**Kick-off: robot vacuum and mop with lidar, with charging dock**

We make components for cleaning appliances, and our retail customers now ask for a complete robot. It is for flats and houses with hard floors, rugs and door sills, where people want the floor swept, vacuumed and wiped while they are out. It maps its rooms by lidar and returns to its dock by itself. Plan for 50,000 a year at a middle price: cost matters, but a robot that gets stuck comes back to us.

**Targets**
- Turn round between furniture legs 400 mm apart, and pass under furniture 110 mm off the floor.
- Robot and dock together under 4.5 kg.
- Drive at 0.25 m/s or more, climb 20 mm sills and 15 degree ramps, and never fall down stairs.
- At least 2,500 Pa of sealed suction, 250 ml of dust and 200 ml of water.
- 14.4 V and 50 W rated; 75 minutes at full power; recharged within 8 hours.
- Wet the mop cloth evenly. The mop plate is a separate project; its two clips stand 98 mm apart.
- A UV light treats the floor, and goes out when the robot is lifted.
- The user empties dust, fills water and clears hair without tools.
- The dock stands with its back to a wall and takes our 24 V, 1.2 A adapter with its 5.5 x 2.1 mm plug.
- Household safety to IEC 60335.

We also sell driven units to other makers, so each should be built and tested before it goes in.

We have a toolroom, presses, plastics and rubber moulding, extrusion, machining and board assembly. Suppliers cast, forge, plate, wind springs, head wire, cut foam and sell motors, fans, packs and sensors.

**Design reasoning**

**What the brief asks of the machine**

I take 3.5 kg for the robot and 0.3 kg for its contents. On a 15 degree ramp, 3.8 × 9.81 × sin 15° = 9.6 N pulls it back. With 70 mm wheels that is 9.6 / 2 × 0.035 = 0.17 N·m a wheel. A sill needs a raised front edge and wheels that can reach down. The ramp also tries to tip the robot backward, with the water at the rear.

**Layout**

| Choice | Taken | Alternative, and why it loses |
|---|---|---|
| Outline | round, 350 mm | A square front turning about its middle sweeps its diagonal. Within 400 mm it could be only 400 / √2 = 283 mm wide. |
| Dust and water | one drawer at the rear, water round the dust | With 200 ml of water under the dust, the drawer's 135 cm² puts the dust floor near z 30. The dirt passage enters at z 24 to 40 and would be over a third blocked. |
| Wheel reduction | three spur stages | A worm at about 40 % efficiency takes 5.3 W for 2.1 W at the wheel; spurs at 75 % take 2.8 W. Two worms would waste 5 of our 50 W. |

From the front come caster, battery with the main board above it, wheels and blower, roller, then the drawer. Upward, the underside lies at 10 mm, the pack reaches 51, the board lies at 59, the glass top at 78 and the lidar's lid at 98.

**Staying upright and getting over sills**

Full, the centre of mass lies an estimated 15 mm ahead of the axle and 44 mm up, so the robot tips at atan(15/44) = 19 degrees. Four steel plates over the caster, 0.2 kg in all, achieve this. Without them the lead falls to about 9 mm and it tips at 11 degrees.

The underside's front edge turns up at 50 degrees to z 20.6, and the bumper's strip lies at z 21. Each wheel hangs on a 53 mm arm that drops 30 degrees, or 27 mm. Its spring pulls about 17.5 N on a 26.6 mm lever: 17.5 × 26.6 / 53.1 = 8.8 N at the wheel. That is less than the 11 N or more it carries, so the robot normally rests on the upper stops at a fixed height.

**Driven axes**

| Axis | Needs | Gets |
|---|---|---|
| Wheel | 0.17 N·m on the ramp | 0.25 N·m rated, 0.7 peak, 82 rpm |
| Main roller | about 0.05 N·m, to be measured | 0.05 rated, 0.22 peak, 1,350 rpm, slowed to about 800 to save power |
| Side brush | about 0.03 N·m, to be measured | 0.03 rated, 0.1 peak, 330 rpm |

The wheel motor lies on the arm's pivot, so it only turns in place when the arm swings. The reduction is 4.5 × 3.83 × 3 = 51.75. At peak, the last pair carries 0.7 / 0.0144 = 49 N. Over 4.9 mm of module 0.8 teeth that is 49 / (4.9 × 0.8 × 0.3) = 42 MPa, under acetal's yield of about 65 at room temperature; the rated 0.25 N·m gives 15 MPa, and its life in a warm case is to be tested. Its mate is glass-filled nylon. The 5 mm axle runs in two sintered bushes.

**Picking up dirt**

The 40 mm roller, its motor and its gears float together on a carrier hinged 61 mm ahead. The roller drops 2.6 mm and lifts 6.6 mm, so it follows rugs. A folded silicone bellows joins the moving outlet to the drawer. The guard unclips by two finger latches, and the roller then lifts out. The side brush pulls off by hand, where a screw would call for a tool: two beads in its socket reach 0.3 mm into grooves in the square shaft. All four faces of the shaft have a groove; with only two, the brush would snap in just two of the four ways it goes on.

A bought blower draws air through the drawer's pleated filter. Water goes from a small pump to three outlets 71 mm apart; a hairpin makes their channels equally long.

**Sensing**

Four infrared sensors watch for stairs. The bumper yields 4 mm. Two springs of 3 N on 14 mm arms push it out through levers with 41 mm arms: 2 × 3 × 14 / 41 = 2 N. A light beam breaks after about 1.5 mm. A switch over each wheel arm reports a lifted robot, and the processor then turns off drives and UV lamps. It also puts the lamps out as soon as any one floor sensor loses the floor.

**Materials and processes**

At 50,000 a year moulds pay for nearly every plastic piece.

| Pieces | Material | Process, and what it asks |
|---|---|---|
| Chassis, covers, bumper, strip, lidar cap, wheel housings | PC-ABS | injection moulded; 0.6 to 1 degree of draft, 3 where mould halves shut on each other |
| Arms, hubs, carrier, gear case, guard, roller ends, dust lid, sensor cups, ducts, dock | ABS | injection moulded; slides for side openings |
| Drawer, tank lid, channel plate | smoked ABS | moulded, welded; 0.3 mm energy directors |
| Gears | acetal against PA6; axle gear PA6-GF30 | moulded; gates kept off thrust faces |
| Caster fork, levers, latch, gear cover, roller's end cap; caster roller | acetal; PA6 | moulded |
| Windows, dock front | infrared-passing PC | moulded; floor panes die cut |
| Tyres, side brush; band, button pad | TPU | overmoulded, the brush's beads stripped off the core; moulded |
| Roller tube | ABS | extruded and sawn; one section throughout |
| Vanes; blade | EPDM | pressed; extruded |
| Bellows, fill plug | silicone | pressed, stripped off the core |
| Seals and pads; dust flap, wall sensor's divider | foam; EPDM | die cut flat |
| Axles, stem, pins | C10C steel | cold headed, zinc plated |
| Weights, charging strips, dock contacts | galvanised steel, brass, phosphor bronze | stamped |
| Springs | spring steel, stainless | coiled |
| Boards | FR4 | etched, assembled |

Bought: motors, blower, lidar, pump, filter, pack, loudspeaker, switches, bearings, glass and screws.

**Power and cables**

The pack holds 14.4 V × 5.2 Ah = 75 Wh. Apart from the pump's short leads inside the drawer, the robot's cables start at 25 sockets round the main board's edge. The pack's lead has a loop, so the pack can be drawn out before it is unplugged. The drawer's pump is fed by two spring pins. The dock's socket is in its left side, which leaves its back free for the wall.

**Assembly and service**

Wheel modules, roller carrier, drawer, bumper and dock are built and tested aside. Onto the chassis go floor sensors, wheels, brush drive, caster, blower, duct, main board, lidar, bumper, drawer and top. The robot is then turned over for the bumper's strip, carrier, battery, bottom cover, roller, guard and side brush. For a new battery, the side brush is pulled off by hand, and the bottom cover comes off by its eight screws.

**Check against the brief**

One point below (tools) calls for a change that the model that follows does not have yet: a caster roller that comes out by hand. It holds up the release, and so do the tests of sill, 50 W and UV, the UV cut-off first, because eyes are at risk.

- 400 mm gap, 110 mm height: met; turning about its axle it sweeps 2 × (176 + 6) = 364 mm, and it is 98 mm high. The side brush's bristles reach 55 mm past the rim and bend.
- Under 4.5 kg: met, 3.8 kg by estimate.
- 0.25 m/s: met, 0.30.
- 15 degrees: met by calculation on the ramp itself, 0.17 of 0.25 N·m, tipping at 19 degrees. At its foot the tail touches the floor and takes load off the wheels; to be tested.
- 20 mm sill: not met at every speed. By estimate it climbs head on at 0.3 m/s; at half that, wheels may slip on square steps from 10 to 15 mm. To be tested, also with a nearly empty pack, which no longer gives quite 0.3 m/s. When its wheels turn but the lidar shows it standing still, the robot has to back off and take the sill head on at full speed, a function still to be added; if that fails the test, tyres with more grip have to be tried.
- Stairs: to be tested. All four floor sensors lie ahead of the wheels, so the processor must let the robot back, as it does into the dock, only over floor it has already crossed.
- 2,500 Pa: blower rated 3,000, but slowed to keep to 50 W; to be tested at the mouth at that speed. Nothing is left for leaks; if it falls short, a more efficient blower has to be found.
- Dust and water: met, about 280 and 250 ml.
- 14.4 V: met. 50 W: not shown, and to be tested; the sum just reaches it, without the 5 V converter's loss. The wheels' draw on level floor has to be worked out, and the roller slowed further if that frees too little; at their rated currents blower, roller, side brush, lidar, pump and lamps already take 50 W together, without wheels and computer. The processor slows the blower to what 2,500 Pa needs, about 30 × (2,500 / 3,000)^1.5 = 23 W, which frees 7 W but uses up the spare suction. With wheel motors at about 70 %, wheels and computer add up to 2 × 2.8 / 0.7 + 5 × 0.6 = 11 W, so the processor slows the roller too, from 13 to 9 W: 50 + 11 - 7 - 4 = 50 W. At the same torque the roller then turns at about 800 rpm; how well it sweeps is to be tested.
- 75 minutes: to be tested; 75 Wh lasts 90 minutes at 50 W, and 75 at 60 W.
- 8 hours: met by calculation; 5.2 Ah at 1 A, plus the slow finish.
- Even wetting: to be tested; pockets for the clips are 98 mm apart.
- UV: lamps in a slot in the underside light the floor; their effect is to be tested. Off when lifted: met once a wheel drops. Raised by the nose alone, the robot relies on its floor sensors; to be tested. The lamps go out as soon as any one of these loses the floor, though black rugs may do so too.
- No tools: met for dust, water, the roller and the side brush, which snaps onto its shaft; how hard it pulls off, and whether it stays on over rugs and sills, has to be tested. Missed for hair in the caster, whose roller does not come out by hand, because its pin is pressed into the fork. To be worked out is a fork that lets roller and pin snap out downward, keeps the pin from wandering sideways and can still be moulded; whether they then stay in on rugs and sills has to be tested.
- Units tested apart: met, though the wheel springs, drop switches and main roller go on in the robot.
- Adapter and wall: met. Weak spot: the dock's contacts give only 0.14 N/mm, so the robot must press about 3.6 mm in for 0.5 N. To be tested.
- IEC 60335: to be tested; fuses and a pack protection board are in place. How the UV lamps go out when the processor or their one MOSFET fails must be worked out first; they may need a second switch in series.
- Mapping and return to the dock: to be tested; lidar, beacons and receivers are in place.
- Middle price: not costed.

design.py (build123d, millimetres) builds the pieces and their assembly, and ends with product, the parts list, where each made piece names the folder of its shop programs. Its other words: bodies: what moves as one, the first standing still; joins: how the copies of a body hold; joints: a tree, each at 0 in the pose drawn; flexible: thin and springy; stops: copies that meet at the end of a range; couples: gears, screws, belts and cables; followers: pushed along until they touch; rolls: how it runs on the floor; springs: their two ends; cables: drawn only; order: each copy with the way it comes from, and how far; show: about six seconds of the product at work; along: threaded on before the wire is fixed; bends: pressed aside as the other moves; in_place: wound, tied or threaded where it sits; limbs: a latch, tab or flap that bends as part of its piece; yearly: how many are made in a year; spec: the ratings, loads, sizes and flows of such a product; drives: what moves each axis; tools: tool points with their payload. Part 1 of 5:

FILE: design.py
"""X points forward, y to the robot's left, z up; the origin is on the floor under the turret."""

import math

from build123d import *


# ---- Moulding and fits
SHELL, WALL, THIN = 2.5, 2, 1.6  # side walls; covers; inner housings
DRAFT, DEEP, SHUT = 1, 0.6, 3  # degrees: usual; on tall walls; where the mould's halves shut on each other
PLAY, GRIP, LAND = 0.2, 0.08, 2.6  # running clearance; press interference on a diameter; longest wall without draft
PIN_GRIP, PIN_FLOAT = 0.02, 0.25  # keeps a steel pin upright until its cover traps it; room each way for a second pin in its slot
BLEND, COVE, SMALL_COVE, ROOT = 1.3, 1, 0.8, 0.7  # radii of inside corners: in the bin and between the chassis' walls; on walls; on thin walls; at a boss's foot
GATE_R, PINION_GATE_R, AXLE_GATE_R = 4.2, 3.4, 7  # gears are gated outside their thrust bosses: on a wheel, on a pinion's end, on the axle's gear
GATE_PAD, GATE_GROOVE = 2.2, (2.4, 0.4)  # a gate's vestige runs free in a groove of this width and depth
BEAD_W, BEAD_H = 0.6, 0.3  # energy director of an ultrasonic weld
BODY_SCREW, TRIM_SCREW = 2.9, 2.2  # thread-forming
PILOT = {BODY_SCREW: 2.3, TRIM_SCREW: 1.7}
CLEAR = {BODY_SCREW: 3.2, TRIM_SCREW: 2.5}

# ---- Skin
BODY_R, SKIRT_Z, LEAN = 175, 20, 3.2  # the wall leans in from its foot
RIM_Z, RIM_ROUND, LIP_R = 78.6, 3, 160  # corner of the dished rim before rounding
DECK_Z, PLATE_Z, TOP_Z = 74, 76, 78
PLATE_R, DECK_FRONT_R = 159, 155
BELLY_Z, BELLY_R, BELLY_SLOPE = 10, 148, 20
RAMP_X, RAMP_Z, RAMP_SLOPE = 17, 20.6, 50  # ahead of this x the underside's edge turns up, to ride onto a 20 mm step
BUMPER_END_X, REAR_WALL_X = -8, -15
FLOOR_Z, FLOOR_TOP = 21, 24  # chassis floor
FLOOR_R, FLOOR_GAP_R, FLOOR_REAR_R = 162, 166, 171  # behind the bumper, in the gap, in the rear wall
BUTTON_X, BUTTON_Y, PAD_SIZE, PAD_FLANGE_Z = 115, 25, (74, 24), 74.8
SPEAKER_PANEL, SPEAKER_SLOT = (-79, 42, 78, 18), (-79, 43, 56, 1.6)  # x, z, length, height
PIN_HOLE, RESET_Y = (-51, 60), -157.4  # x and z; a paper clip reaches the reset switch behind it
EXHAUST_X, EXHAUST_LENGTH, EXHAUST_Z = -76, 44, (54.5, 58, 61.5)  # slots in the left wall
COVER_SCREWS = [(122, 70), (40.5, 69.5), (-49.5, 124.5)]
COVER_REAR_SCREW, COVER_SEAT_Z, COVER_REAR_SEAT_Z = (-104, 122), 13, 17
TOP_POSTS, TOP_POST_Z = [(80, 120), (-35, 156), (-108, 109)], 56
PROP_ANGLES, PROP_R = (-38, 0, 38), 151  # fins that carry the front of the deck
WALL_SEAT_R = 168.9  # flat seats inside the rear wall
UPPER_RIBS = [((102, 0), (107, 0)), ((-10, -14), (58, -14)), ((-10, 0), (58, 0)), ((34, -30), (58, -30)), ((34, -60), (58, -60)), ((80, 82), (80, 116)), ((84, 119), (111.5, 115)),
              ((102, 24), (114, 18)), ((102, -24), (114, -18)), ((-83, 105), (-83, 147)), ((-83, 127), (-57, 127)), ((-96, -101), (-96, -138.5))]
LOWER_RIBS = [((102, 54), (133, 54)), ((102, -54), (133, -54)), ((102, 32.5), (137, 32.5)), ((102, -32.5), (137, -32.5)), ((60, 80), (60, 122)), ((60, -67), (60, -122)), ((90, 82), (90, 112)), ((61, 96), (108, 96)),
              ((-10, 16), (32.5, 16)), ((-10, -16), (32.5, -16)), ((-10, 76), (32, 76)), ((-78, 107), (-78, 122)), ((-78, -107), (-78, -122))]
LABEL_RECESS = (-7, 33, 49.5)  # from x, to x, half width

# ---- Bumper
BUMPER_TRAVEL, BUMPER_SWAY = 4, 1.5  # backward; sideways once it is in
STRIP_Z, STRIP_TOP, STRIP_R, STRIP_SEAM_R = 21, 23, 166.5, 171.2  # the strip passes over a 20 mm step
TAB_Z, TAB_TOP, TAB_HALF, COUNTERSINK_D = 18.8, 20.6, 6, 4.4  # its tabs run under the chassis floor
STRIP_SCREW_R, STRIP_SCREW_L, STRIP_SCREW_ANGLES, BUMPER_RIB_W = 170.3, 6.5, (10, 37.5, 56, 85.5), 4.2
CRESCENT_ANGLE = 46
GUIDE_PEGS, GUIDE_PEG_D = [(136, 76), (0, 157)], 3.6
BAND_Z, BAND_H, BAND_PROUD, BAND_ANGLE = 28, 6, 1.2, 66
FRONT_WINDOW, FRONT_WINDOW_Z = (42, 14), 56
SIDE_WINDOW, SIDE_WINDOW_Z, SIDE_WINDOW_X, SIDE_BOARD_Y = (27, 13), 52, 41, -158
LEVER_PIVOT, LEVER_AIM, LEVER_Z, LEVER_T = (128, 82), -44, 34.5, 3
LEVER_NOSE_R, LEVER_TAIL, LEVER_FLAG, LEVER_POST_D, LEVER_HUB_H = 2.5, 14, 36, 4.4, 9
LEVER_ANCHOR_Y, INTERRUPTER_SCREW, BEAM, FLAG_GAP = 53, 25, 12.7, 1.3
LEVER_WIRE, LEVER_TENSION = 0.5, 0.7  # the spring's wire, and its initial tension in N

# ---- Floor sensors and UV strip
CLIFF_PLACES = [(155.5, 17.5), (157.5, 62)]  # radius, angle
CLIFF_CUP, CLIFF_Z, CLIFF_FLANGE_T, CLIFF_FLARE = (25, 9), 15, 1.5, 3.5
PANE, PANE_X, PANE_Z = (9.8, 5.6, 0.8), 5.9, CLIFF_Z + 1.1
DIVIDER_T = 2
EYE_BOARD, EYE_SCREW_X, EYE_BOARD_T = (-13.5, 20.5, 6), 17, 1  # from x, to x, half width
UV_X, UV_SLOT, UV_BEVEL, UV_PITCH, UV_Z, UV_BOARD_T = 47, (11, 122), (1.2, 4), 33, 17, 1
UV_BOARD, UV_SCREW = (35.4, 54.5, 63), (38.4, 25)

# ---- Wheel modules; a module's own z runs outward along the pivot from the arm's inner face
WHEEL_D, WHEEL_W, WHEEL_X, TRACK = 70, 17, -6, 236
RIM_D, TREAD_DEPTH, TREAD_BLOCKS = 58, 2.2, 24
WHEEL_Z, ARM_Y = WHEEL_D / 2, 127
WHEEL_STAGES = [(0.5, 12, 54), (0.6, 12, 46), (0.8, 12, 36)]  # module, pinion, wheel
PINION_SHIFT = 0.3
WHEEL_CENTRES = [m * (a + b) / 2 for m, a, b in WHEEL_STAGES]
FIRST_PIN_X, SECOND_PIN_X, ARM_LENGTH = -WHEEL_CENTRES[0], -sum(WHEEL_CENTRES[:2]), sum(WHEEL_CENTRES)
PIVOT_X = WHEEL_X + ARM_LENGTH
LAYER_OUT, LAYER_MID, LAYER_IN = (12.1, 15.3), (7.7, 11.7), (2.4, 7.3)  # gear faces, motor side first
WHEEL_PINION_FACE = (LAYER_OUT[0] - 0.1, LAYER_OUT[1] + PLAY)
ARM_W, ARM_NOSE_R, ARM_TAIL_R, ARM_TAIL_W, ARM_DROP = 17.5, 15, 17.5, 10, 30
ARM_SCREWS, ARM_WAIST_R, ARM_SCREW_Z = [(10, 0), (-26, 16.5), (-26, -16.5)], 4, 9.2
HORN_R, HORN_LEAN, HORN_W, HORN_T, HORN_PEG_D, SPRING_PLANE = 27.5, 15, 6, 4, 5, 10
TRUNNION_D, SLEEVE_D, GEAR_PIN_D, AXLE_D = 10, 27.4, 2, 5
AXLE_HEAD, AXLE_FROM, AXLE_TO, AXLE_HEX, AXLE_END_D = (9, 1.5), -16, 12.7, 4.2, 4
AXLE_SHANK, AXLE_TIP = AXLE_D - 0.08, AXLE_END_D - 0.1  # play for heading, zinc and bushes out of line
CLIP_GROOVE, AXLE_CLIP_Z = (3.2, 0.65), LAYER_IN[1] + 0.1  # for E-clip DIN 6799
BUSH_OD, BUSH_L, BUSH_Z = 9, 8, -7  # sintered bush 5 x 9 x 8
END_BUSH_OD, END_BUSH_L, END_BUSH_Z = 6, 4, 8.2  # sintered bush 4 x 6 x 4
GEAR_PIN_L, FIRST_PIN_Z, SECOND_PIN_Z, SHAFT_FLAT = 14, 2.4, -0.6, 0.3
HOUSING_X, HOUSING_Y = (-44.5, 65), (106, 147)
HOUSING_ROOF = WHEEL_Z + ARM_SCREWS[1][1] + ARM_WAIST_R
HOUSING_TOP = HOUSING_ROOF + 1.7
HOUSING_EARS, SPRING_POST_X = [(-49, 113), (25, 151.5), (69.5, 107)], -30
WHEEL_SPRING_D, SPRING_POST, DROP_SWITCH = 7.5, (5.2, 3.4), (31.4, 126)
WHEEL_WIRE, WHEEL_TENSION = 0.9, 3  # the spring's wire, and its initial tension in N
WHEEL_MOTOR_D, WHEEL_MOTOR_L, WHEEL_MOTOR_SHAFT, WHEEL_MOTOR_SCREW = 24.4, 30.8, 2, 8.5  # 370 can
SWITCH_PINS, SWITCH_T, SWITCH_HINGE = 3.25, 5.8, (-5.4, 5.3)  # 13 x 6 microswitch

# ---- Caster
CASTER_X, CASTER_WELL_R, CASTER_ROOF_Z, CASTER_BOSS_Z = 132, 24, 36, 45
CASTER_R, CASTER_TOP, CASTER_TRAIL = 22.5, 28, 8
CASTER_ROLLER_D, CASTER_ROLLER_W, CASTER_PIN_D, CASTER_PIN_HEAD, CASTER_CHEEK_Y = 25, 23.6, 3, (4.2, 0.9), 14.5
STEM_D, STEM_COLLAR, STEM_Z = 4, (7, 1.2), (28, 48)
STEM_CLIP_Z = CASTER_BOSS_Z + 0.1
WEIGHT, WEIGHT_T, WEIGHTS, WEIGHT_SCREW, WEIGHT_HOLE = (104.5, 146, 27.5), 3, 4, (111, 21), 13  # from x, to x, half width

# ---- Roller module; the gear case's own z runs outward from the carrier's right end
ROLLER_X, ROLLER_D, ROLLER_TUBE_D, ROLLER_HALF = -39, 40, 20, 84.4
ROLLER_Z, ROLLER_DISC_D, ROLLER_ROWS, CHEVRON, TUFT_PITCH = ROLLER_D / 2, 26, 3, 42, 4.5
DOVETAIL, DOVETAIL_R, ROLLER_BORE, SADDLE_T, SADDLE_ANGLE = (3, 4.6), 7.8, 12.6, 0.9, 29  # neck and floor; the bore is a hexagon
ROLLER_SQUARE, ROLLER_PIN_D, ROLLER_PIN_FOOT, END_CAP_Y, END_CAP_R = 5, 3, ROLLER_HALF - 8, (88, 97), 5.5
CHAMBER_R, CARRIER_WALL, CARRIER_HALF, CARRIER_Z = 21, 1.8, 91, 8.7
CARRIER_HINGE, CARRIER_ARMS, CARRIER_ARM_W, CARRIER_PIN_D = (22, 15), (-34, 90), 12, 5
CARRIER_ARM_Z, CARRIER_DROP, CARRIER_LIFT = (13.5, 17.3), 2.4, 6.2  # degrees below and above a level floor
CARRIER_LUGS = [(-45, 45), (-64.5, 13.5)]  # x, z
THROAT, THROAT_Z, COLLAR_X, COLLAR_BEAD = (64, 16), 32, -68, (1.2, 0.6)  # dirt passage
BAY_X, BAY_HALF, MOTOR_BAY = (-75.6, -12), 105, (32, -44.5)  # opening in the floor
GUARD_X, GUARD_HALF, GUARD_LIP, GUARD_T = (-76, -14), 104.5, (-78, 86), 1.8
MOUTH, GUARD_BAR_Y, GUARD_PADS, GUARD_PAD_X = (35, 176), 29.5, (19, 79), -68
LATCH_X, LATCH_POCKET, GUARD_HOOK_Y, HOOK_BEAD_Z = (-75, -65), (28.2, 48), 60, (18.5, 20)
CATCH_X, BOW_Z, POCKET_ROOF_Z = -68, 16.5, 15
HOOK_BEAD, HOOK_T, HOOK_REACH = 0.8, 1.2, 2.05
ROLLER_FIRST, ROLLER_SECOND = (0.6, 12, 48), (0.8, 14, 30, 22)  # module and teeth from the motor on
IDLER_RISE, IDLER_SHIFT = 35, 0.15
ROLLER_LAYER_IN, ROLLER_LAYER_OUT, GEAR_CASE_W = (2.2, 6.3), (6.6, 9.6), 10
ROLLER_PINION_FACE, ROLLER_PIN_TOP, IDLER_PIN_L, CLUSTER_PIN_L = (ROLLER_LAYER_OUT[0] - 1.5, ROLLER_LAYER_OUT[1]), 11, 10, 12
GEAR_COVER_SCREWS = [(-38, 36), (10, 47.5), (9.5, 17.5)]
ROLLER_MOTOR_D, ROLLER_MOTOR_L, ROLLER_MOTOR_SHAFT, ROLLER_MOTOR_SCREW, ROLLER_MOTOR_Z = 27.7, 37.8, 2.3, 8, -2.4  # 385 can

# ---- Side brush
BRUSH_AT, BRUSH_AIM, BRUSH_ARMS = (101, -107), -45, 3
BRUSH_HUB_R, BRUSH_ARM_R, BRUSH_REACH, BRUSH_Z = 13, 38, 83, 6.5
TUFT = [(BRUSH_ARM_R - 8, 3.8, 2.2, BRUSH_Z), (BRUSH_ARM_R + 1, 3.8, 2.2, BRUSH_Z), (BRUSH_REACH - 20, 5, 2, 2.6), (BRUSH_REACH - 3, 10, 1.6, 0.8), (BRUSH_REACH, 9, 1.4, 0.7)]  # radius, width, thickness, z
BRUSH_DISH_R, BRUSH_RING_R, BRUSH_SQUARE, BRUSH_HOLLOW_Z, BRUSH_SHAFT_Z = 42, 15.5, 6, 7, 9
BRUSH_CATCH = (11, 0.3)  # z of the beads that hold the brush on its shaft, and their bite
BRUSH_MOTOR_AT, BRUSH_EARS, BRUSH_NOSE_D = (84, -92), [(104, -88), (82, -110)], 18

# ---- Air path
BLOWER_AT, BLOWER_R, BLOWER_Z, BLOWER_INLET_D, BLOWER_MOTOR_D = (20, 48), 33, (FLOOR_TOP + 1.5, 50.5), 34, 30
BLOWER_PORT = (-12, 8, 80, 96)
DUCT_Z, DUCT_TOP, DUCT_WALL, DUCT_MOUTH_HALF = 52, 62, 1.5, 37
DUCT_EARS = [(-78.5, -47), (50, 76), (-90, 109)]
BLOWER_PAD = (BLOWER_INLET_D + 12, BLOWER_INLET_D + 1)
SEAL_OUTLINE, SEAL_T, SEAL_X = (-71.4, 71.4, DUCT_Z - 2.9, DUCT_TOP + 3.1, 2), 3, -83.9
SEAL_WINDOWS = [(-DUCT_MOUTH_HALF, DUCT_MOUTH_HALF, DUCT_Z + DUCT_WALL, DUCT_TOP, 1), *[(*ends, DUCT_Z + PLAY, DUCT_TOP, 1) for ends in ((40.1, 68.3), (-68.3, -40.1))]]
BULKHEAD_X, BULKHEAD_T, BAY_WALL_Y, RAIL_Y = -84.2, 2.4, 98.9, 95.6

# ---- Lidar
TURRET_R, TURRET_TOP, TURRET_RING_R, TURRET_POSTS = 35, 98, 38, 4
SCAN_SLOT, ROTOR_R, ROTOR_TOP, ROTOR_AIM = (79.5, 88.5), 31, 94.5, -68
LIDAR_Z, LIDAR_R, BELT_Z, BELT_D, PULLEY_R = 64, 49, 68.5, 1.5, 4.5
LIDAR_MOTOR, LIDAR_EARS, CAP_PEGS = (50, -66), [(43, 10), (42, -100), (42, 125)], (44, -30)  # radius, angle
CAP_TRAVEL = 1

# ---- Bin and tank
BIN_X, BIN_HALF, BIN_R, BIN_WING, BAY_R = -86, 98.2, 170, 112, 168
BIN_FLOOR_Z, BIN_RIM_Z, BIN_TOP = 12, 64.4, 66
BELLOWS = [(COLLAR_X + 4.5, 0.6), (COLLAR_X + 2, 0.6), (COLLAR_X + 1.4, 1.3), (COLLAR_X - 0.4, 1.3), (COLLAR_X - 3.6, 4.4), (COLLAR_X - 6.8, 1), (COLLAR_X - 10, 4.4), (COLLAR_X - 13.2, 1.1),
           (BULKHEAD_X - 1.2, 1.1), (BIN_X - 0.75, 3)]  # x, and how far it stands outside the collar
BELLOWS_WALL = 0.9  # 0.6 across the flanks of the folds
DUST_X, DUST_HALF, DUST_CORNER = -140.6, 73, 44
LID_HINGE, LID_HALF, LID_PIN_D = (-88.8, 62.8), 69.5, 3
LID_SEAL_W, LID_SEAL_T, LID_SEAL_RIB, LID_SEAL_X = 3.5, 3, 2.4, -94.6  # the rib stands this far inside the chamber's wall
TRAY_X, TRAY_HALF, TRAY_Z, TRAY_WALL = -127.6, 52, 51, 1.5
FILTER_X, FILTER_HALF, FILTER_T, FILTER_FOAM = (-125, -94), 49.4, 7, 1.5
FLAP, FLAP_T, FLAP_Z, FLAP_ROOT, FLAP_SWING = (70, 25), 0.5, 47, 5, 70
LATCH_HALF, LATCH_SPRING_X, LATCH_SEAT_Z, LATCH_TRAVEL, LATCH_FOOT_Z = 12, -160.25, 45.5, 3, 50
LATCH_GROOVE, LATCH_LEG_HALF, LATCH_LEG_Z, LATCH_RAMP = (-154.9, -153.1), 14.5, 30, 25  # the groove's x on the tub's floor
PUMP_AT, PUMP_D, PUMP_Z, PUMP_ROOM_X, NOZZLE_D, NOZZLE_PITCH, HOSE = (-96, 84), 13, (23, 39, 55), -103.5, 3.6, 7, (5, 3, 8)
PUMP_DRAIN = (-90.5, 77.5)
PAD_BLOCK, PAD_Z, PIN_STROKE, PIN_PRESS = (14, 7), 60.5, 2, 1  # the pump's contacts
FILL_AT, FILL_AIM, FILL_HOLE, FILL_TAB, FILL_PEG = (-133.5, -72.5), -58, (24, 10), 10, 18.5
FINGER_WELL, FINGER_WELL_Z = (-34, -15.5, 6), 61  # from, to, half width
CHANNEL_R, OUTLET_X, OUTLET_PITCH, GRIP_R, GRIP_HALF = 153, -107, 71, 177, 36
CHANNEL_W, CHANNEL_DEPTH, CHANNEL_PITCH = 2.2, 1, 5.5
MOP_POCKET, MOP_POCKET_Z = (-156, -141, 43, 55), 17.5
OVAL_AT, OVAL_AIM, OVAL_SCREW = (-122, 71.5), 59, 9.5
PLATE_SCREWS, GRIP_SCREWS, PLATE_SEAT_Z, GRIP_SEAT_Z, PLATE_SEAT_T = (-112, 88), (-157, 33), 11.9, 14.4, 1.5
BIN_MAGNET, BIN_GATE = (-112, 85), (-123, 0)

# ---- Electrics
BATTERY, BATTERY_X, BATTERY_Z = (38, 133, 38), 80, 13  # 4S2P 18650
BATTERY_WELL, BATTERY_ROOF_Z, BATTERY_LEAD_Z, BATTERY_SOCKET = (59.8, 100.2, -67.2, 80), 52.5, 39, (68, 6)  # the socket's x and height
BOARD_Z, BOARD_T, BOARD_CORNERS = 59, 1.6, [(58, 84), (118, 84), (150, 36)]
BOARD_REAR_SCREW, BOARD_FRONT_SCREW, BUTTON_SWITCH_H = (66, 58), (113, 37), 5
# Side-entry sockets round the main board's edge: x, y and the way they face
SOCKETS = {"left bin": (58, 77, 180), "left rear": (58, 68, 180), "pump": (58, 49, 180), "charge": (58, 40, 180), "blower": (58, 24, 180), "lidar": (58, -6, 180), "roller": (58, -24, 180),
           "uv": (58, -37, 180), "speaker": (58, -47, 180), "right rear": (58, -68, 180), "right bin": (58, -77, 180),
           "left wheel": (75, 84, 90), "battery": (90.5, 84, 90), "left drop": (101.5, 84, 90), "left side": (110.5, 84, 90), "left bumper": (138, 54, 33.7), "left front": (144, 45, 33.7),
           "right wheel": (75, -84, -90), "side brush": (86.5, -84, -90), "reset": (94, -84, -90), "right drop": (101.5, -84, -90), "right side": (110.5, -84, -90),
           "wall": (126, -72, -33.7), "right bumper": (138, -54, -33.7), "right front": (144, -45, -33.7)}
PLUG_Z = 62.8
SPEAKER_AT, SPEAKER_D, SPEAKER_Z = (-74.5, -131.5), 28, 36
UV_LEAD, REAR_EYE_ANGLE, REAR_EYE_Z = (UV_X, SOCKETS["uv"][1]), 172, 70.6  # hole in the floor; the rear receivers
CHARGE_ANGLE, CHARGE_Z, CHARGE_SCREW_R, CHARGE_R, CHARGE_T = 165, 69, 153, 172.6, 0.5
CHARGE_FACE, CHARGE_TAB_W = (24, 5.5), 8

# ---- Dock
DOCK_X, DOCK_HALF, DOCK_H, DOCK_CORNER = (-253, -153), 108, 131, 25
DOCK_LOBE, DOCK_LOBE_R, DOCK_FOOT_Z = (-184, 85.5), 22, 2
DOCK_BAND_Z, DOCK_BAND_X, DOCK_LAMP = (42, 112), -190, (-204, 5, 1.6)
DOCK_POST, DOCK_POST_Z, DOCK_FEET = (-228, 78), 110, [(-244, 66), (-186, 88)]
DOCK_BOARD, DOCK_BOARD_Z, DOCK_BOARD_SCREWS = (-219, -193, -32, 103.5), 58, [(-199, -26), (-199, 26), (-214, 84)]
BAFFLE_SCREW, BAFFLE_X, BAFFLE_HALF, BAFFLE_H, BAFFLE_T = (-213, 0), (-207, -186), 3.6, 11, 1.4
DOCK_JACK_X, DOCK_JACK_H, DOCK_EAR, DOCK_PAD = -206, 6.5, (-182, 78), (-214, 27)  # barrel socket 5.5 x 2.1
CONTACT_T, CONTACT_W, CONTACT_BEND, CONTACT_NOSE, CONTACT_Z = 0.4, 8, 1.2, 3, (30, 69, 76.5)  # inside radii; foot, nose from, nose to
CONTACT_STEM_R, CONTACT_SCREW_R, CONTACT_FOOT_R, CONTACT_TIP_R, CONTACT_PRESS = 188, 195, 203, 185, 0.2


# ---- Sketches and features
def tan(angle):
    return math.tan(math.radians(angle))


def polar(radius, angle, about=(0, 0)):
    return about[0] + radius * math.cos(math.radians(angle)), about[1] + radius * math.sin(math.radians(angle))


def pair(*points):
    """Each point and its twin on the robot's other side."""
    return [(x, side * y) for x, y in points for side in (1, -1)]


def rect(x0, x1, y0, y1, radius=0):
    with BuildSketch() as outline:
        with Locations(((x0 + x1) / 2, (y0 + y1) / 2)):
            RectangleRounded(abs(x1 - x0), abs(y1 - y0), radius) if radius else Rectangle(abs(x1 - x0), abs(y1 - y0))
    return outline.sketch


def rects(x0, x1, y0, y1, radius=0):
    """A rectangle and its twin on the other side."""
    return rect(x0, x1, y0, y1, radius) + rect(x0, x1, -y0, -y1, radius)


def discs(diameter, *centres):
    with BuildSketch() as outline:
        with Locations(*(centres or [(0, 0)])):
            Circle(diameter / 2)
    return outline.sketch


def ring(outside, bore, *centres):
    return discs(outside, *centres) - discs(bore, *centres)


def slot(length, width, centre=(0, 0), angle=0):
    with BuildSketch() as outline:
        with Locations(centre):
            SlotOverall(length, width, rotation=angle)
    return outline.sketch


def hexagon(across_flats):
    with BuildSketch() as outline:
        RegularPolygon(across_flats / 2, 6, major_radius=False)
    return outline.sketch


def polygon(*corners):
    """Corners are (u, v), or (u, v, radius) where they are rounded."""
    with BuildSketch() as outline:
        Polygon(*[corner[:2] for corner in corners], align=None)
        for u, v, radius in (corner for corner in corners if len(corner) == 3):
            fillet(outline.vertices().sort_by_distance((u, v, 0))[0], radius)
    return outline.sketch


def hull(*circles):
    """The outline of a band laid round circles (u, v, radius), anticlockwise."""
    normals = []
    for (u0, v0, r0), (u1, v1, r1) in zip(circles, circles[1:] + circles[:1]):
        normals.append(math.degrees(math.atan2(v1 - v0, u1 - u0) - math.acos((r0 - r1) / math.hypot(u1 - u0, v1 - v0))))
    with BuildSketch() as outline:
        with BuildLine():
            for k, (u, v, radius) in enumerate(circles):
                wrap, following = (normals[k] - normals[k - 1]) % 360, circles[(k + 1) % len(circles)]
                ThreePointArc(*[polar(radius, normals[k] - wrap * part, (u, v)) for part in (1, 0.5, 0)])
                Line(polar(radius, normals[k], (u, v)), polar(following[2], normals[k], following[:2]))
        make_face()
    return outline.sketch


def track(width, *points):
    """A line of that width with round ends and bends."""
    return Sketch() + [hull((*a, width / 2), (*b, width / 2)) for a, b in zip(points, points[1:])]


def edging(sketch, width, inset=0):
    """A band that runs inside the sketch's edge."""
    with BuildSketch() as outline:
        add(sketch)
        if inset:
            offset(amount=-inset)
        offset(amount=-width, mode=Mode.SUBTRACT)
    return outline.sketch


def sector(inner, outer, start, end):
    with BuildSketch() as outline:
        with BuildLine():
            for radius in (inner, outer):
                ThreePointArc(*[polar(radius, angle) for angle in (start, (start + end) / 2, end)])
            for angle in (start, end):
                Line(polar(inner, angle), polar(outer, angle))
        make_face()
    return outline.sketch


def arch(u, v, radius, foot, draft=DRAFT):
    """A round top about (u, v) on two flanks that spread by the draft down to foot."""
    right, left = polar(radius, draft, (u, v)), polar(radius, 180 - draft, (u, v))
    spread = (right[1] - foot) * tan(draft)
    with BuildSketch() as outline:
        with BuildLine():
            ThreePointArc(right, (u, v + radius), left)
            Polyline(left, (left[0] - spread, foot), (right[0] + spread, foot), right)
        make_face()
    return outline.sketch


def teeth(module, count, shift=0):
    """An involute spur gear, 20 degrees, with a tooth on +x, thinned for backlash."""
    pitch, pressure = module * count / 2, math.radians(20)
    base, tip, root = pitch * math.cos(pressure), pitch + module * (1 + shift), pitch - module * (1.25 - shift)
    start = max(base, root)

    def half_tooth(radius):
        roll = math.acos(base / radius)
        at_pitch = (math.pi / 2 + 2 * shift * math.tan(pressure) - 0.12) / count
        return math.degrees(at_pitch + math.tan(pressure) - pressure - math.tan(roll) + roll)

    with BuildSketch() as outline:
        with BuildLine():
            edges = []
            for angle in (360 * k / count for k in range(count)):
                for way in (-1, 1):
                    edges.append(Edge.make_three_point_arc(*[polar(r, angle + way * half_tooth(r)) for r in (start, (start + tip) / 2, tip)]))
                    if root < base:
                        edges.append(Edge.make_line(*[polar(r, angle + way * half_tooth(start)) for r in (root, start)]))
                edges.append(Edge.make_line(polar(tip, angle - half_tooth(tip)), polar(tip, angle + half_tooth(tip))))
                edges.append(Edge.make_line(polar(root, angle + half_tooth(start)), polar(root, angle + 360 / count - half_tooth(start))))
            add(edges)
        make_face()
    return outline.sketch


def meshed(angle, count, mate_count, direction):
    """How far a gear is turned to mesh with one that stands at angle; direction points from that one to it."""
    return direction + 180 - (180 - count * (direction - angle)) / mate_count


def drafted(sketch, start, end, draft=DRAFT, on=Plane.XY):
    """The sketch extruded from one level to another: it has its size at start and narrows by the draft."""
    base, way = on.offset(start), math.copysign(1, end - start)
    solids = extrude(base * sketch, abs(end - start), dir=base.z_dir * way, mode=Mode.PRIVATE).solids()
    if draft:
        solids = [s.draft([f for f in s.faces() if abs(f.normal_at().dot(base.z_dir)) < 0.5], base, way * draft) for s in solids]
    return Part(solids)


def rise(sketch, start, end, draft=DRAFT, on=Plane.XY):
    """A wall, rib or boss, widest at start."""
    add(drafted(sketch, start, end, draft, on))


def sink(sketch, start, end, draft=DRAFT, on=Plane.XY):
    """A pocket or hole, widest at start."""
    add(drafted(sketch, start, end, draft, on), mode=Mode.SUBTRACT)


def at_level(edges, z):
    return [edge for edge in edges if all(abs((edge @ part).Z - z) < 0.001 for part in (0, 0.3, 1))]


def coved(sketch, start, end, radius, draft=DRAFT):
    """The room of a pocket whose floor runs into its walls with a radius."""
    rooms = drafted(sketch, start, end, draft).solids()
    return Part([room.fillet(radius, at_level(room.edges(), end)) for room in rooms])


def rooted(sketch, start, end, radius, draft=DRAFT):
    """Walls, ribs or bosses that spread into the face at start with a radius."""
    walls = []
    for wall in drafted(sketch, start, end, draft).solids():
        box = wall.bounding_box()
        ground = drafted(rect(box.min.X - 5, box.max.X + 5, box.min.Y - 5, box.max.Y + 5), start, 2 * start - end, 0).solid()
        both = wall.fuse(ground).solid()
        roots = [edge for edge in at_level(both.edges(), start) if box.min.X - 1 < edge.center().X < box.max.X + 1 and box.min.Y - 1 < edge.center().Y < box.max.Y + 1]
        walls += both.fillet(radius, roots).cut(ground).solids()
    return Part() + walls


def blended(sketch, radius=BLEND):
    """The sketch with its inside corners rounded, where the edges are long enough."""
    faces = []
    for face in sketch.faces():
        corners, ends = [], [(edge @ end, (edge % end) * way, edge.length) for edge in face.edges() for end, way in ((0, 1), (1, -1))]
        for corner in face.vertices():
            (at, one, length), (_, other, other_length) = [end for end in ends if end[0] == Vector(corner)]
            angle = one.get_angle(other)
            if angle < 160 and min(length, other_length) > radius / tan(angle / 2) and not face.is_inside(at + 0.05 * (one + other)):
                corners.append(corner)
        faces.append(face.fillet_2d(radius, corners) if corners else face)
    return Sketch(faces)


def turned(*corners):
    """A solid of revolution about z from its half section."""
    return revolve(Plane.XZ * polygon(*corners), Axis.Z, mode=Mode.PRIVATE)


def seat(sketch, mouth, floor):
    """A press fit: a straight land at the floor, and a drafted lead-in."""
    land = floor + math.copysign(LAND, mouth - floor)
    sink(sketch, floor, land, 0)
    sink(sketch, land, mouth, -DEEP)


def pilot_holes(centres, mouth, floor, screw=BODY_SCREW, on=Plane.XY):
    """For thread-forming screws: they have their size halfway down."""
    sink(discs(PILOT[screw] + abs(mouth - floor) * tan(DEEP), *centres), mouth, floor, DEEP, on)


def screw_bosses(centres, foot, top, screw=BODY_SCREW, depth=9, cored_from=None, root=0):
    """Bosses with a pilot hole and its lead-in; tall ones are cored from behind."""
    way = math.copysign(1, top - foot)
    across = 2 * screw + 2 * abs(top - foot) * tan(DEEP)
    add(rooted(discs(across, *centres), foot, top, root, DEEP) if root else drafted(discs(across, *centres), foot, top, DEEP))
    pilot_holes(centres, top, top - way * depth, screw)
    sink(discs(PILOT[screw] + 0.6, *centres), top, top - way * 0.3, 45)
    if cored_from is not None:
        sink(discs(across - 2.8, *centres), cored_from, top - way * (depth + 1.2), DEEP)


ACROSS = Plane.XZ  # side views: u is x, v is z, levels run toward the robot's right
ALONG = Plane.YZ  # front views: u is y, v is z, levels are x


# ---- The skin, from which the shells are cut
def wall_r(z, inset=0):
    return BODY_R - inset - (z - SKIRT_Z) * tan(LEAN)


def drum(inset, bottom=0, top=TOP_Z + 2):
    """The robot's leaning side wall as a solid, moved in by inset."""
    return turned((0, bottom), (wall_r(bottom, inset), bottom), (wall_r(top, inset), top), (0, top))


def rim(lip_r, foot):
    """Side wall, rounded shoulder and dished lip."""
    under = RIM_Z - 1.5 * WALL
    return turned((wall_r(foot), foot), (wall_r(RIM_Z), RIM_Z, RIM_ROUND), (LIP_R, DECK_Z), (lip_r, DECK_Z), (lip_r, DECK_Z - WALL),
                  (LIP_R + 0.3, DECK_Z - WALL), (wall_r(under, SHELL), under, 1), (wall_r(foot, SHELL), foot))


def under_rim():
    """The room inside the side wall and under its lip."""
    return turned((0, 0), (wall_r(0, SHELL), 0), (wall_r(RIM_Z - WALL, SHELL), RIM_Z - WALL), (LIP_R, DECK_Z - 1), (0, DECK_Z - 1))


def belly(lift=0, top=TOP_Z):
    """The underside as a solid: flat, then rising to the wall."""
    reach = BODY_R + 5 + lift
    return turned((0, BELLY_Z + lift), (BELLY_R, BELLY_Z + lift), (reach, BELLY_Z + lift + (reach - BELLY_R) * tan(BELLY_SLOPE)), (reach, top + lift), (0, top + lift))


def behind(x, half=200):
    return rect(-300, x, -half, half)


def cliff_places():
    """Where the four floor sensors stand: x runs along the rim toward the robot's nose."""
    return [Location(polar(radius, side * angle), side * (angle - 90)) for radius, angle in CLIFF_PLACES for side in (1, -1)]


def spot(place, x, y=0):
    return tuple((place * Pos(x, y)).position)[:2]


def lever_place(side):
    """A bumper lever's frame; the right one is the left one turned over."""
    return Plane((LEVER_PIVOT[0], side * LEVER_PIVOT[1], LEVER_Z), x_dir=(*polar(1, side * LEVER_AIM), 0), z_dir=(0, 0, side)).location


def hinge_seats():
    """Middles of the roller carrier's two bearings along y."""
    return [y + math.copysign(CARRIER_ARM_W / 2 + 1.8, y) for y in CARRIER_ARMS]


# ---- Body
def bellows_notch():
    half = THROAT[0] / 2 + 3.2
    return drafted(rect(BULKHEAD_X - 0.5, BULKHEAD_X + 3, -half, half), THROAT_Z + THROAT[1] / 2 + 3, BELLY_Z + WALL, -SHUT)


def battery_notch():
    x, wall_y = SOCKETS["battery"][0], BATTERY_WELL[3]
    return drafted(rect(x - 4.7, x + 4.7, wall_y - 0.4, wall_y + 4.5), BATTERY_LEAD_Z - 4, BATTERY_ROOF_Z + WALL, -SHUT)


def contact_notch(x0, x1, top):
    """Takes one half of the pump's contacts."""
    width, height = PAD_BLOCK
    return drafted(rect(x0, x1, PUMP_AT[1] - width / 2 - 0.15, PUMP_AT[1] + width / 2 + 0.15), top, PAD_Z - height / 2, DEEP)


def floor_plan():
    """The chassis floor with its openings."""
    outline = discs(2 * FLOOR_R) + (discs(2 * (FLOOR_GAP_R - BUMPER_SWAY)) & behind(4)) + (discs(2 * FLOOR_REAR_R) & behind(REAR_WALL_X - 0.5))
    wheel_slot = rects(WHEEL_X - 36.3, PIVOT_X + 11, ARM_Y - 18.6, ARM_Y + 1) + rects(-25, PIVOT_X + 11, ARM_Y, ARM_Y + ARM_W + 0.4)
    motor_troughs = rects(PIVOT_X - 9, PIVOT_X + 9, ARM_Y - 42, HOUSING_Y[0] - 0.4)
    roller_bay = rect(*BAY_X, -BAY_HALF, BAY_HALF) + rect(BAY_X[0], MOTOR_BAY[0], -BAY_HALF, MOTOR_BAY[1]) + rect(BULKHEAD_X + BULKHEAD_T + PLAY, BAY_X[1], -40, 40)
    cliff_holes = [place * rect(-CLIFF_CUP[0] / 2 - PLAY, CLIFF_CUP[0] / 2 + PLAY, -CLIFF_CUP[1] / 2 - PLAY, CLIFF_CUP[1] / 2 + PLAY, 2) for place in cliff_places()]
    round_holes = [discs(BLOWER_MOTOR_D + 1, BLOWER_AT), discs(BRUSH_NOSE_D + 2 * PLAY, BRUSH_AT), discs(7, UV_LEAD)]
    return outline - [behind(BULKHEAD_X, RAIL_Y), wheel_slot, motor_troughs, roller_bay, *cliff_holes, *round_holes]

def make_chassis():
    """Floor with the battery and caster wells, the bin bay, and posts for every module"""
    skirt, floor, rib_top, plan = BELLY_Z + WALL + 0.6, FLOOR_TOP - FLOOR_Z, FLOOR_TOP + 12, floor_plan()
    well_x0, well_x1, well_y0, well_y1 = BATTERY_WELL
    rim_top = DECK_Z - WALL - 1.5
    # what stands on the floor, with the height that it reaches: first the wells, which are open below
    battery_well, caster_well = rect(well_x0 - floor, well_x1 + floor, well_y0 - floor, well_y1 + floor, 3 + floor), discs(2 * (CASTER_WELL_R + WALL), (CASTER_X, 0))
    walls = [(battery_well, BATTERY_ROOF_Z + WALL), (caster_well, CASTER_ROOF_Z + WALL), (discs(10.6, *pair(*TOP_POSTS)), TOP_POST_Z)]
    # bin bay: bulkhead and side walls; the floor's edges are the rails
    bulkhead = rect(BULKHEAD_X, BULKHEAD_X + BULKHEAD_T, -BAY_WALL_Y - BULKHEAD_T, BAY_WALL_Y + BULKHEAD_T)
    walls += [(bulkhead + (rects(-150, BULKHEAD_X + 1, BAY_WALL_Y, BAY_WALL_Y + BULKHEAD_T) & discs(2 * BAY_R)), BIN_TOP + 2)]
    # inner wall: it leaves room for levers, sensors, loudspeaker and exhaust, and shows in the gaps beside the bumper
    for radius, start, end, top in ((FLOOR_R, 4.5, 9, 47), (FLOOR_R, -4.5, -9, 47), (FLOOR_R, 30, 51, rim_top), (FLOOR_R, -30, -51, rim_top), (FLOOR_R, 71, 87, rim_top), (FLOOR_R, -71, -87, 30),
                                    (FLOOR_GAP_R, 89, 96, rim_top), (FLOOR_GAP_R, -89, -96, rim_top), (FLOOR_REAR_R - 0.5, 95.8, 138, 46), (FLOOR_REAR_R - 0.5, -95.8, -138, 40)):
        walls += [(sector(radius - 3.3, radius - 0.4, start, end), top)]
    # ribs round the roller's bay, above and below the floor
    walls += [(rects(-57.6, -55.2, BAY_HALF + 1, 159), FLOOR_TOP + 22)]
    bay_front, motor_front, motor_side = BAY_X[1] + PLAY, MOTOR_BAY[0] + PLAY, MOTOR_BAY[1] + PLAY
    ribs = [rect(bay_front, bay_front + WALL, motor_side + 10, 18), rect(2, motor_front + WALL, motor_side, motor_side + WALL), rect(motor_front, motor_front + WALL, -84, 0)]
    lower_ribs = [rect(bay_front, bay_front + WALL, -26, 82), rect(motor_front, motor_front + WALL, -BAY_HALF - 1, 30), rect(bay_front + 1, motor_front + 1, -1, 1),
                  rects(BULKHEAD_X + 1, motor_front + WALL, BAY_HALF + PLAY, BAY_HALF + 3), rects(-57.6, -55.2, BAY_HALF + 1, 135)]
    with BuildPart() as chassis:
        rise(plan, FLOOR_Z, FLOOR_TOP, 0)
        # ribs and walls run into each other and into the floor with a radius, as far as the floor reaches
        web = Sketch() + [sketch for sketch, top in walls if top > rib_top] + ribs + [track(SHELL, *ends) for ends in UPPER_RIBS]
        add(rooted(blended(web), FLOOR_TOP, rib_top, COVE, DEEP) & drafted(plan, FLOOR_TOP, rib_top, DEEP))
        web = battery_well + lower_ribs + [track(SHELL, *ends) for ends in LOWER_RIBS]
        rails = bulkhead + rects(-112, BULKHEAD_X + 1, RAIL_Y + PLAY, RAIL_Y + PLAY + THIN)
        add((rooted(blended(web), FLOOR_Z, skirt, COVE) + rooted(rails, FLOOR_Z, skirt, COVE, DEEP)) & drafted(plan, FLOOR_Z, skirt, DEEP))
        add([drafted(sketch, FLOOR_TOP, top, DEEP) for sketch, top in walls])
        add(rooted(caster_well, FLOOR_Z, skirt + 1.6, COVE) & drafted(discs(2 * BELLY_R + 4), FLOOR_Z, skirt))
        add(coved(rect(*BATTERY_WELL, 3), skirt, BATTERY_ROOF_Z, COVE, DEEP), mode=Mode.SUBTRACT)
        add(coved(discs(2 * CASTER_WELL_R, (CASTER_X, 0)), skirt, CASTER_ROOF_Z, COVE, DEEP), mode=Mode.SUBTRACT)
        stop_y = BATTERY[1] / 2 + PLAY
        rise(rect(BATTERY_X - 4, well_x1 + 1, stop_y, stop_y + WALL), BATTERY_ROOF_Z, FLOOR_Z + 4, DEEP)  # end stop for the pack
        add(rooted(discs(STEM_D + 5, (CASTER_X, 0)), CASTER_ROOF_Z + WALL, CASTER_BOSS_Z, ROOT))
        # buttresses on which two of the bumper's ribs stop
        rib_x, rib_y = polar(STRIP_SCREW_R, STRIP_SCREW_ANGLES[1])
        stop_x = rib_x - BUMPER_RIB_W / 2 - BUMPER_TRAVEL - 0.04
        rise(rects(stop_x - 6.5, stop_x, rib_y - 1.4, rib_y + 1.4), FLOOR_TOP, rim_top, DEEP)
        # fins under the deck, stepped to clear the bumper's lip
        for angle in PROP_ANGLES:
            foot = CASTER_ROOF_Z + 1 if angle == 0 else FLOOR_TOP
            for reach, top in ((FLOOR_R - 2 - 2.5 * (angle == 0), rim_top), (DECK_FRONT_R + 0.5, DECK_Z)):
                rise(Rot(Z=angle) * rect(PROP_R, reach, -1.6, 1.6), foot, top, DEEP)
        add(drafted(rects(REAR_WALL_X - 3.2, REAR_WALL_X - 0.7, FLOOR_GAP_R - 3, FLOOR_REAR_R - 1.2), FLOOR_TOP, rim_top, DEEP) & drum(SHELL + 0.3))
        # notches, and the caster's bore
        add([bellows_notch(), battery_notch(), contact_notch(BULKHEAD_X - 1, BULKHEAD_X + 4, BIN_TOP + 2)], mode=Mode.SUBTRACT)
        sink(rect(BULKHEAD_X - 1, BULKHEAD_X + 4, -DUCT_MOUTH_HALF - 2.2, DUCT_MOUTH_HALF + 2.2), BIN_TOP + 2, DUCT_Z)
        sink(discs(STEM_D + PLAY, (CASTER_X, 0)), CASTER_ROOF_Z, CASTER_BOSS_Z, 0)
        # saddles under the wheel arms' journals, and over the roller carrier's pins
        for diameter, y in ((SLEEVE_D, HOUSING_Y[0] - 0.3), (TRUNNION_D, HOUSING_Y[1] - WALL + PLAY)):
            half = min(diameter / 2 - PLAY, 9)
            rise(rects(PIVOT_X - half, PIVOT_X + half, y, y + 2.4), FLOOR_TOP, WHEEL_Z - diameter / 3, DEEP)
            if diameter == SLEEVE_D:
                rise(rects(PIVOT_X - half, PIVOT_X + half, y, y + 2.4), FLOOR_Z, FLOOR_Z - 2.5)
            for side in (1, -1):
                sink(discs(diameter + 2 * PLAY, (PIVOT_X, WHEEL_Z)), side * (y - 1), side * (y + 3), 0, ACROSS)
        for y in hinge_seats():
            rise(rect(CARRIER_HINGE[0] - 5, CARRIER_HINGE[0] + 5, y - 1.4, y + 1.4), FLOOR_Z, CARRIER_HINGE[1] + 0.1)
            sink(discs(CARRIER_PIN_D + PLAY, CARRIER_HINGE), -y - 2, -y + 2, 0, ACROSS)
        # seats for the reset switch, the blower and the loudspeaker
        rise(rect(-57.6, PIN_HOLE[0] + 5.5, RESET_Y, RESET_Y + 2.8) + rect(-57.6, -55.2, RESET_Y, RESET_Y + 9), FLOOR_TOP, PIN_HOLE[1] + 4.5, DEEP)
        add(rooted(ring(2 * BLOWER_R + 4, 2 * BLOWER_R + 0.6, BLOWER_AT) & rect(BAY_X[1] + 8, 70, 0, BLOWER_AT[1] + 14), FLOOR_TOP, FLOOR_TOP + 8, ROOT))
        add(rooted(ring(SPEAKER_D + 1.6, SPEAKER_D - 2.6, SPEAKER_AT) - rect(SPEAKER_AT[0] - 3, SPEAKER_AT[0] + 3, SPEAKER_AT[1], 0), FLOOR_TOP, SPEAKER_Z - 1.1, ROOT))
        # bosses below the floor
        screw_bosses(pair(*COVER_SCREWS), FLOOR_Z, COVER_SEAT_Z + 1.8, depth=FLOOR_TOP - COVER_SEAT_Z - 1.8, root=ROOT)
        rise(discs(2 * BODY_SCREW + 0.2, *pair(COVER_REAR_SCREW)), FLOOR_TOP, FLOOR_TOP + 5)
        screw_bosses(pair(COVER_REAR_SCREW), FLOOR_Z, COVER_REAR_SEAT_Z + 1.8, depth=FLOOR_TOP + 5 - COVER_REAR_SEAT_Z - 1.8)
        for screw, centres, end in ((BODY_SCREW, pair(*HOUSING_EARS) + BRUSH_EARS, 16), (TRIM_SCREW, [spot(p, EYE_SCREW_X) for p in cliff_places()], 18)):
            rise(discs(2 * screw + 0.2, *centres), FLOOR_Z, end)
            pilot_holes(centres, FLOOR_TOP, end, screw)
        rise(discs(2 * TRIM_SCREW + 0.2, *pair(UV_SCREW)) + rects(UV_BOARD[1] - 2.5, UV_BOARD[1] - 0.5, 30, 40), FLOOR_Z, UV_Z + UV_BOARD_T)
        pilot_holes(pair(UV_SCREW), UV_Z + UV_BOARD_T, FLOOR_TOP, TRIM_SCREW)
        # posts above it
        screw_bosses(pair(WEIGHT_SCREW), FLOOR_TOP, CASTER_ROOF_Z + WALL, depth=9)
        rise(discs(4.6, *pair(BOARD_REAR_SCREW)), BATTERY_ROOF_Z, BATTERY_ROOF_Z - 1.4)  # keeps the screws' tips from the pack
        screw_bosses(pair(BOARD_REAR_SCREW), BATTERY_ROOF_Z + WALL, BOARD_Z, depth=7)
        screw_bosses(pair(BOARD_FRONT_SCREW), FLOOR_TOP, BOARD_Z, depth=7, cored_from=FLOOR_Z, root=ROOT)
        screw_bosses([polar(*ear) for ear in LIDAR_EARS[:2]], FLOOR_TOP, LIDAR_Z, depth=8.5, cored_from=FLOOR_Z)
        rise(rect(BULKHEAD_X + 1, DUCT_EARS[0][0], DUCT_EARS[0][1] - 2.7, DUCT_EARS[0][1] + 2.7), FLOOR_TOP, DUCT_Z, DEEP)
        screw_bosses(DUCT_EARS, FLOOR_TOP, DUCT_Z, depth=7, cored_from=FLOOR_Z)
        sink(discs(7.4, *pair(*TOP_POSTS)), FLOOR_Z, TOP_POST_Z - WALL, DEEP)
        sink(discs(CLEAR[BODY_SCREW], *pair(*TOP_POSTS)), TOP_POST_Z - WALL, TOP_POST_Z, 0)
        # bumper levers: pivots, spring anchors and sensor posts
        hub_foot, hub_top = LEVER_Z - LEVER_HUB_H / 2, LEVER_Z + LEVER_HUB_H / 2 + PLAY
        add(rooted(discs(LEVER_POST_D + 2.6, *pair(LEVER_PIVOT)), FLOOR_TOP, hub_foot, ROOT))
        sink(discs(3.4, *pair(LEVER_PIVOT)), FLOOR_Z, hub_foot - 1.6)
        screw_bosses(pair(LEVER_PIVOT), hub_foot, hub_top, TRIM_SCREW, 7.5)
        add(rooted(discs(3.6, *pair((LEVER_PIVOT[0] - LEVER_TAIL, LEVER_ANCHOR_Y))), FLOOR_TOP, LEVER_Z + 7, ROOT, DEEP))
        screw_bosses(pair(spot(lever_place(1), LEVER_FLAG, -INTERRUPTER_SCREW)), FLOOR_TOP, LEVER_Z - 1, TRIM_SCREW, 9, root=ROOT)
    return chassis.part


def uv_funnel(grow=0):
    """The bevelled slot in which the lamps stand."""
    mouths = [Pos(UV_X, 0, z) * rect(*[way * (size / 2 + grow - part * bevel) for size, bevel in zip(UV_SLOT, UV_BEVEL) for way in (-1, 1)]) for z, part in ((BELLY_Z, 0), (UV_Z - PLAY, 1))]
    return loft([mouth.face() for mouth in mouths], mode=Mode.PRIVATE)


def cliff_opening(radius, side):
    """In a floor sensor's frame; it flares toward the cover's edge."""
    half, flare_y = CLIFF_CUP[0] / 2 + 1, side * (STRIP_R - 2.3 - radius - CLIFF_FLARE)
    flare = rect(-half - CLIFF_FLARE, half + CLIFF_FLARE, flare_y, side * 12) - discs(2 * CLIFF_FLARE, (half + CLIFF_FLARE, flare_y), (-half - CLIFF_FLARE, flare_y))
    return rect(-half, half, -side * 5.3, side * 12, 1.5) + flare


def step_ramp(inset=0):
    """The room outside the ramp at the bottom cover's front edge, which ends just under the bumper's strip."""
    tip = STRIP_R - inset
    outside = turned((tip - (RAMP_Z - BELLY_Z) / tan(RAMP_SLOPE), BELLY_Z), (BODY_R, BELLY_Z), (BODY_R, RAMP_Z), (tip, RAMP_Z))
    return outside & drafted(rect(RAMP_X, 200, -200, 200), BELLY_Z - 1, FLOOR_Z, SHUT)


def make_bottom_cover():
    inside, (rear_x, rear_y) = BELLY_Z + WALL, COVER_REAR_SCREW
    dish = Pos(*BRUSH_AT) * turned((0, 0), (BRUSH_DISH_R + 20, 0), (BRUSH_DISH_R + 20, BELLY_Z - 2), (0, BELLY_Z + BRUSH_DISH_R / 10))
    rear_pockets = rects(rear_x - 4.5, rear_x + 12, rear_y - 4.8, rear_y + 4.8, 1.5)
    rear_domes = rects(rear_x - 6.1, rear_x + 13.6, rear_y - 6.4, rear_y + 6.4, 3)
    with BuildPart() as cover:
        add(belly() - dish)
        add(belly(WALL) - Pos(Z=WALL) * dish, mode=Mode.SUBTRACT)
        edge = discs(2 * STRIP_R - 3) + (discs(2 * FLOOR_GAP_R) & behind(0)) + (discs(2 * (BODY_R - SHELL - 0.3)) & behind(REAR_WALL_X - 0.5))
        add(drafted(edge, 0, FLOOR_TOP, 0), mode=Mode.INTERSECT)
        # the ramp, notched for the bumper's front tabs
        (tab_x, tab_y), tab_room = GUIDE_PEGS[0], TAB_HALF + BUMPER_SWAY + PLAY
        add(step_ramp(SHELL) & belly(1))
        add(step_ramp(), mode=Mode.SUBTRACT)
        sink(rects(tab_x - 10, BODY_R, tab_y - tab_room, tab_y + tab_room), FLOOR_Z, TAB_Z - 2 * PLAY)
        # what stands on the inside
        ribs = [drafted(discs(9.6, *pair(*COVER_SCREWS)), inside - 1, COVER_SEAT_Z + 1.8), drafted(rear_domes, inside - 1, COVER_REAR_SEAT_Z + 1.8),
                drafted(ring(9.4, 6.4, *pair(*GUIDE_PEGS)), inside, TAB_Z - PLAY), drafted(discs(GUIDE_PEG_D + 0.16, *pair(*GUIDE_PEGS)), inside, FLOOR_Z - PLAY, DEEP)]
        for rib in ribs:
            add(rib & belly(1))
        rise(discs(2 * BRUSH_RING_R, BRUSH_AT), BELLY_Z + 3, BELLY_Z + 0.5)
        rise(discs(2 * BRUSH_RING_R, BRUSH_AT), BELLY_Z + 3, BELLY_Z + 6.5)
        add(uv_funnel(THIN))
        rise(rects(BATTERY_X - 16, BATTERY_X + 16, 44, 46) + rect(BATTERY_X - 16, BATTERY_X + 16, -1, 1), inside, BATTERY_Z)
        for y in hinge_seats():
            rise(rect(CARRIER_HINGE[0] - 5, CARRIER_HINGE[0] + 5, y - 1.4, y + 1.4), inside, CARRIER_HINGE[1] - 0.1)
            sink(discs(CARRIER_PIN_D + PLAY, CARRIER_HINGE), -y - 2, -y + 2, 0, ACROSS)
        # recesses
        sink(discs(6.4, *pair(*COVER_SCREWS)), BELLY_Z, COVER_SEAT_Z)
        sink(rear_pockets, BELLY_Z, COVER_REAR_SEAT_Z)
        add(drafted(rects(rear_x - 11, rear_x - 3, rear_y - 11, rear_y + 1, 1.5), BELLY_Z, FLOOR_Z) - belly(0.6), mode=Mode.SUBTRACT)
        sink(discs(2 * BRUSH_HUB_R + 2, BRUSH_AT), BELLY_Z, BELLY_Z + 5)
        sink(rect(*LABEL_RECESS[:2], -LABEL_RECESS[2], LABEL_RECESS[2], 5), BELLY_Z, BELLY_Z + 0.3, 0)
        # openings
        wheels = rects(WHEEL_X - 35.8, 39, 108.2, 130, 2) + rects(-21, 51, 126, 146, 2)
        roller = rect(GUARD_X[0] - 0.8, GUARD_X[1] + 0.8, -BAY_HALF - PLAY, BAY_HALF + PLAY) + rect(GUARD_LIP[0] - 1, GUARD_X[1], -GUARD_LIP[1] - 1, GUARD_LIP[1] + 1)
        cliffs = [place * cliff_opening(math.hypot(*spot(place, 0)), side) for place, side in zip(cliff_places(), (1, -1, 1, -1))]
        holes = [discs(2 * CASTER_WELL_R, (CASTER_X, 0)), discs(BRUSH_NOSE_D + 1, BRUSH_AT), discs(CLEAR[BODY_SCREW], *pair(*COVER_SCREWS, COVER_REAR_SCREW))]
        sink(behind(BULKHEAD_X - 0.3, RAIL_Y + PLAY) + [wheels, roller, *cliffs, *holes], BELLY_Z - 1, FLOOR_TOP, 0)
        add(uv_funnel(), mode=Mode.SUBTRACT)
    return cover.part


def speaker_panel():
    x, z, length, height = SPEAKER_PANEL
    return drafted(slot(length, height, (x, z)), 110, BODY_R + 10, 0, ACROSS)


def wall_slots(side):
    """The sound slot and pin hole on the right; the exhaust slots on the left."""
    x, z, length, height = SPEAKER_SLOT
    right = slot(length, height, (x, z)) + discs(1.6, PIN_HOLE)
    left = Sketch() + [slot(EXHAUST_LENGTH, 2, (EXHAUST_X, z)) for z in EXHAUST_Z]
    return drafted(left if side > 0 else right, -side * 128, -side * (BODY_R + 10), 0, ACROSS)


def charge_places():
    return [Location((0, 0, 0), side * CHARGE_ANGLE) for side in (1, -1)]


def rear_eye_places():
    return [Location((0, 0, 0), side * REAR_EYE_ANGLE) for side in (1, -1)]


def wall_notches():
    """In the rear wall's lower edge, for the charging strips' tabs and the docking receivers."""
    sizes = [(charge_places(), CHARGE_TAB_W / 2 + 0.25, CHARGE_Z + 0.3), (rear_eye_places(), 2.7, REAR_EYE_Z + 2.7)]
    return [drafted(place * rect(BAY_R + 0.1, BODY_R + 2, -half, half), top, BIN_TOP + 0.5, -SHUT) for places, half, top in sizes for place in places]


def doorway():
    """Where the bin leaves the rear wall."""
    return drafted(behind(-100, BIN_WING + 1.2), SKIRT_Z - 1, BIN_TOP + 0.5, DEEP)


def make_top_cover():
    with BuildPart() as cover:
        add(rim(PLATE_R - 2.5, SKIRT_Z) & drafted(behind(REAR_WALL_X), TOP_Z + 1, SKIRT_Z - 1, DEEP))
        rise(discs(2 * DECK_FRONT_R) + (discs(2 * PLATE_R - 1) & behind(REAR_WALL_X - 1)), DECK_Z, PLATE_Z, 0)
        add(doorway(), mode=Mode.SUBTRACT)
        add(speaker_panel() - drum(0.4), mode=Mode.SUBTRACT)
        add([wall_slots(1), wall_slots(-1)], mode=Mode.SUBTRACT)
        # under the deck
        screw_bosses(pair(*TOP_POSTS), DECK_Z, TOP_POST_Z, depth=DECK_Z - TOP_POST_Z - 4)
        screw_bosses([spot(place, CHARGE_SCREW_R) for place in charge_places()], DECK_Z, CHARGE_Z, TRIM_SCREW, 5.5)
        for place, half in ((Rot(Z=180), LATCH_HALF), *[(place, 6) for place in rear_eye_places()]):  # the latch's catch, and the receivers' seats
            add(drafted(place * rect(WALL_SEAT_R - 0.1, WALL_SEAT_R + 2.2, -half, half), PLATE_Z, BIN_TOP + 0.5, DEEP))
        for place in charge_places():
            rise(place * rect(CHARGE_R - 2.2, CHARGE_R, -CHARGE_FACE[0] / 2, CHARGE_FACE[0] / 2), BIN_TOP + 0.5, CHARGE_Z + 1 + CHARGE_FACE[1], DEEP)
        add(wall_notches(), mode=Mode.SUBTRACT)
        rise(discs(3.6, *pair(BOARD_REAR_SCREW)), DECK_Z, BOARD_Z + BOARD_T + 2.5)  # props on the board's screws
        rise(rects(-124, BIN_X - 2, 93, 94.3), DECK_Z, BIN_TOP + 0.3)  # hold the bin down
        rise(discs(3.4, *pair((DROP_SWITCH[0] + 2.4, DROP_SWITCH[1]))), DECK_Z, HOUSING_TOP + SWITCH_T + PLAY)  # keep the drop switches on their pegs
        rise(rects(-135, -56, 20, 21.2) + rect(54, 55.2, -95, 95) + rects(55, 135, 48, 49.2) + rects(-100, 115, 94, 95.2), DECK_Z, DECK_Z - 2.5)
        rise(slot(PAD_SIZE[0] + 10, PAD_SIZE[1] + 10, (BUTTON_X, 0), 90), DECK_Z, DECK_Z - 1)
        sink(slot(PAD_SIZE[0] + 6.4, PAD_SIZE[1] + 6.4, (BUTTON_X, 0), 90), PLATE_Z, PAD_FLANGE_Z)
        sink(discs(2 * TURRET_RING_R + 0.6) + slot(PAD_SIZE[0] - 2, PAD_SIZE[1] - 2, (BUTTON_X, 0), 90), DECK_Z - 1, PLATE_Z, 0)
    return cover.part
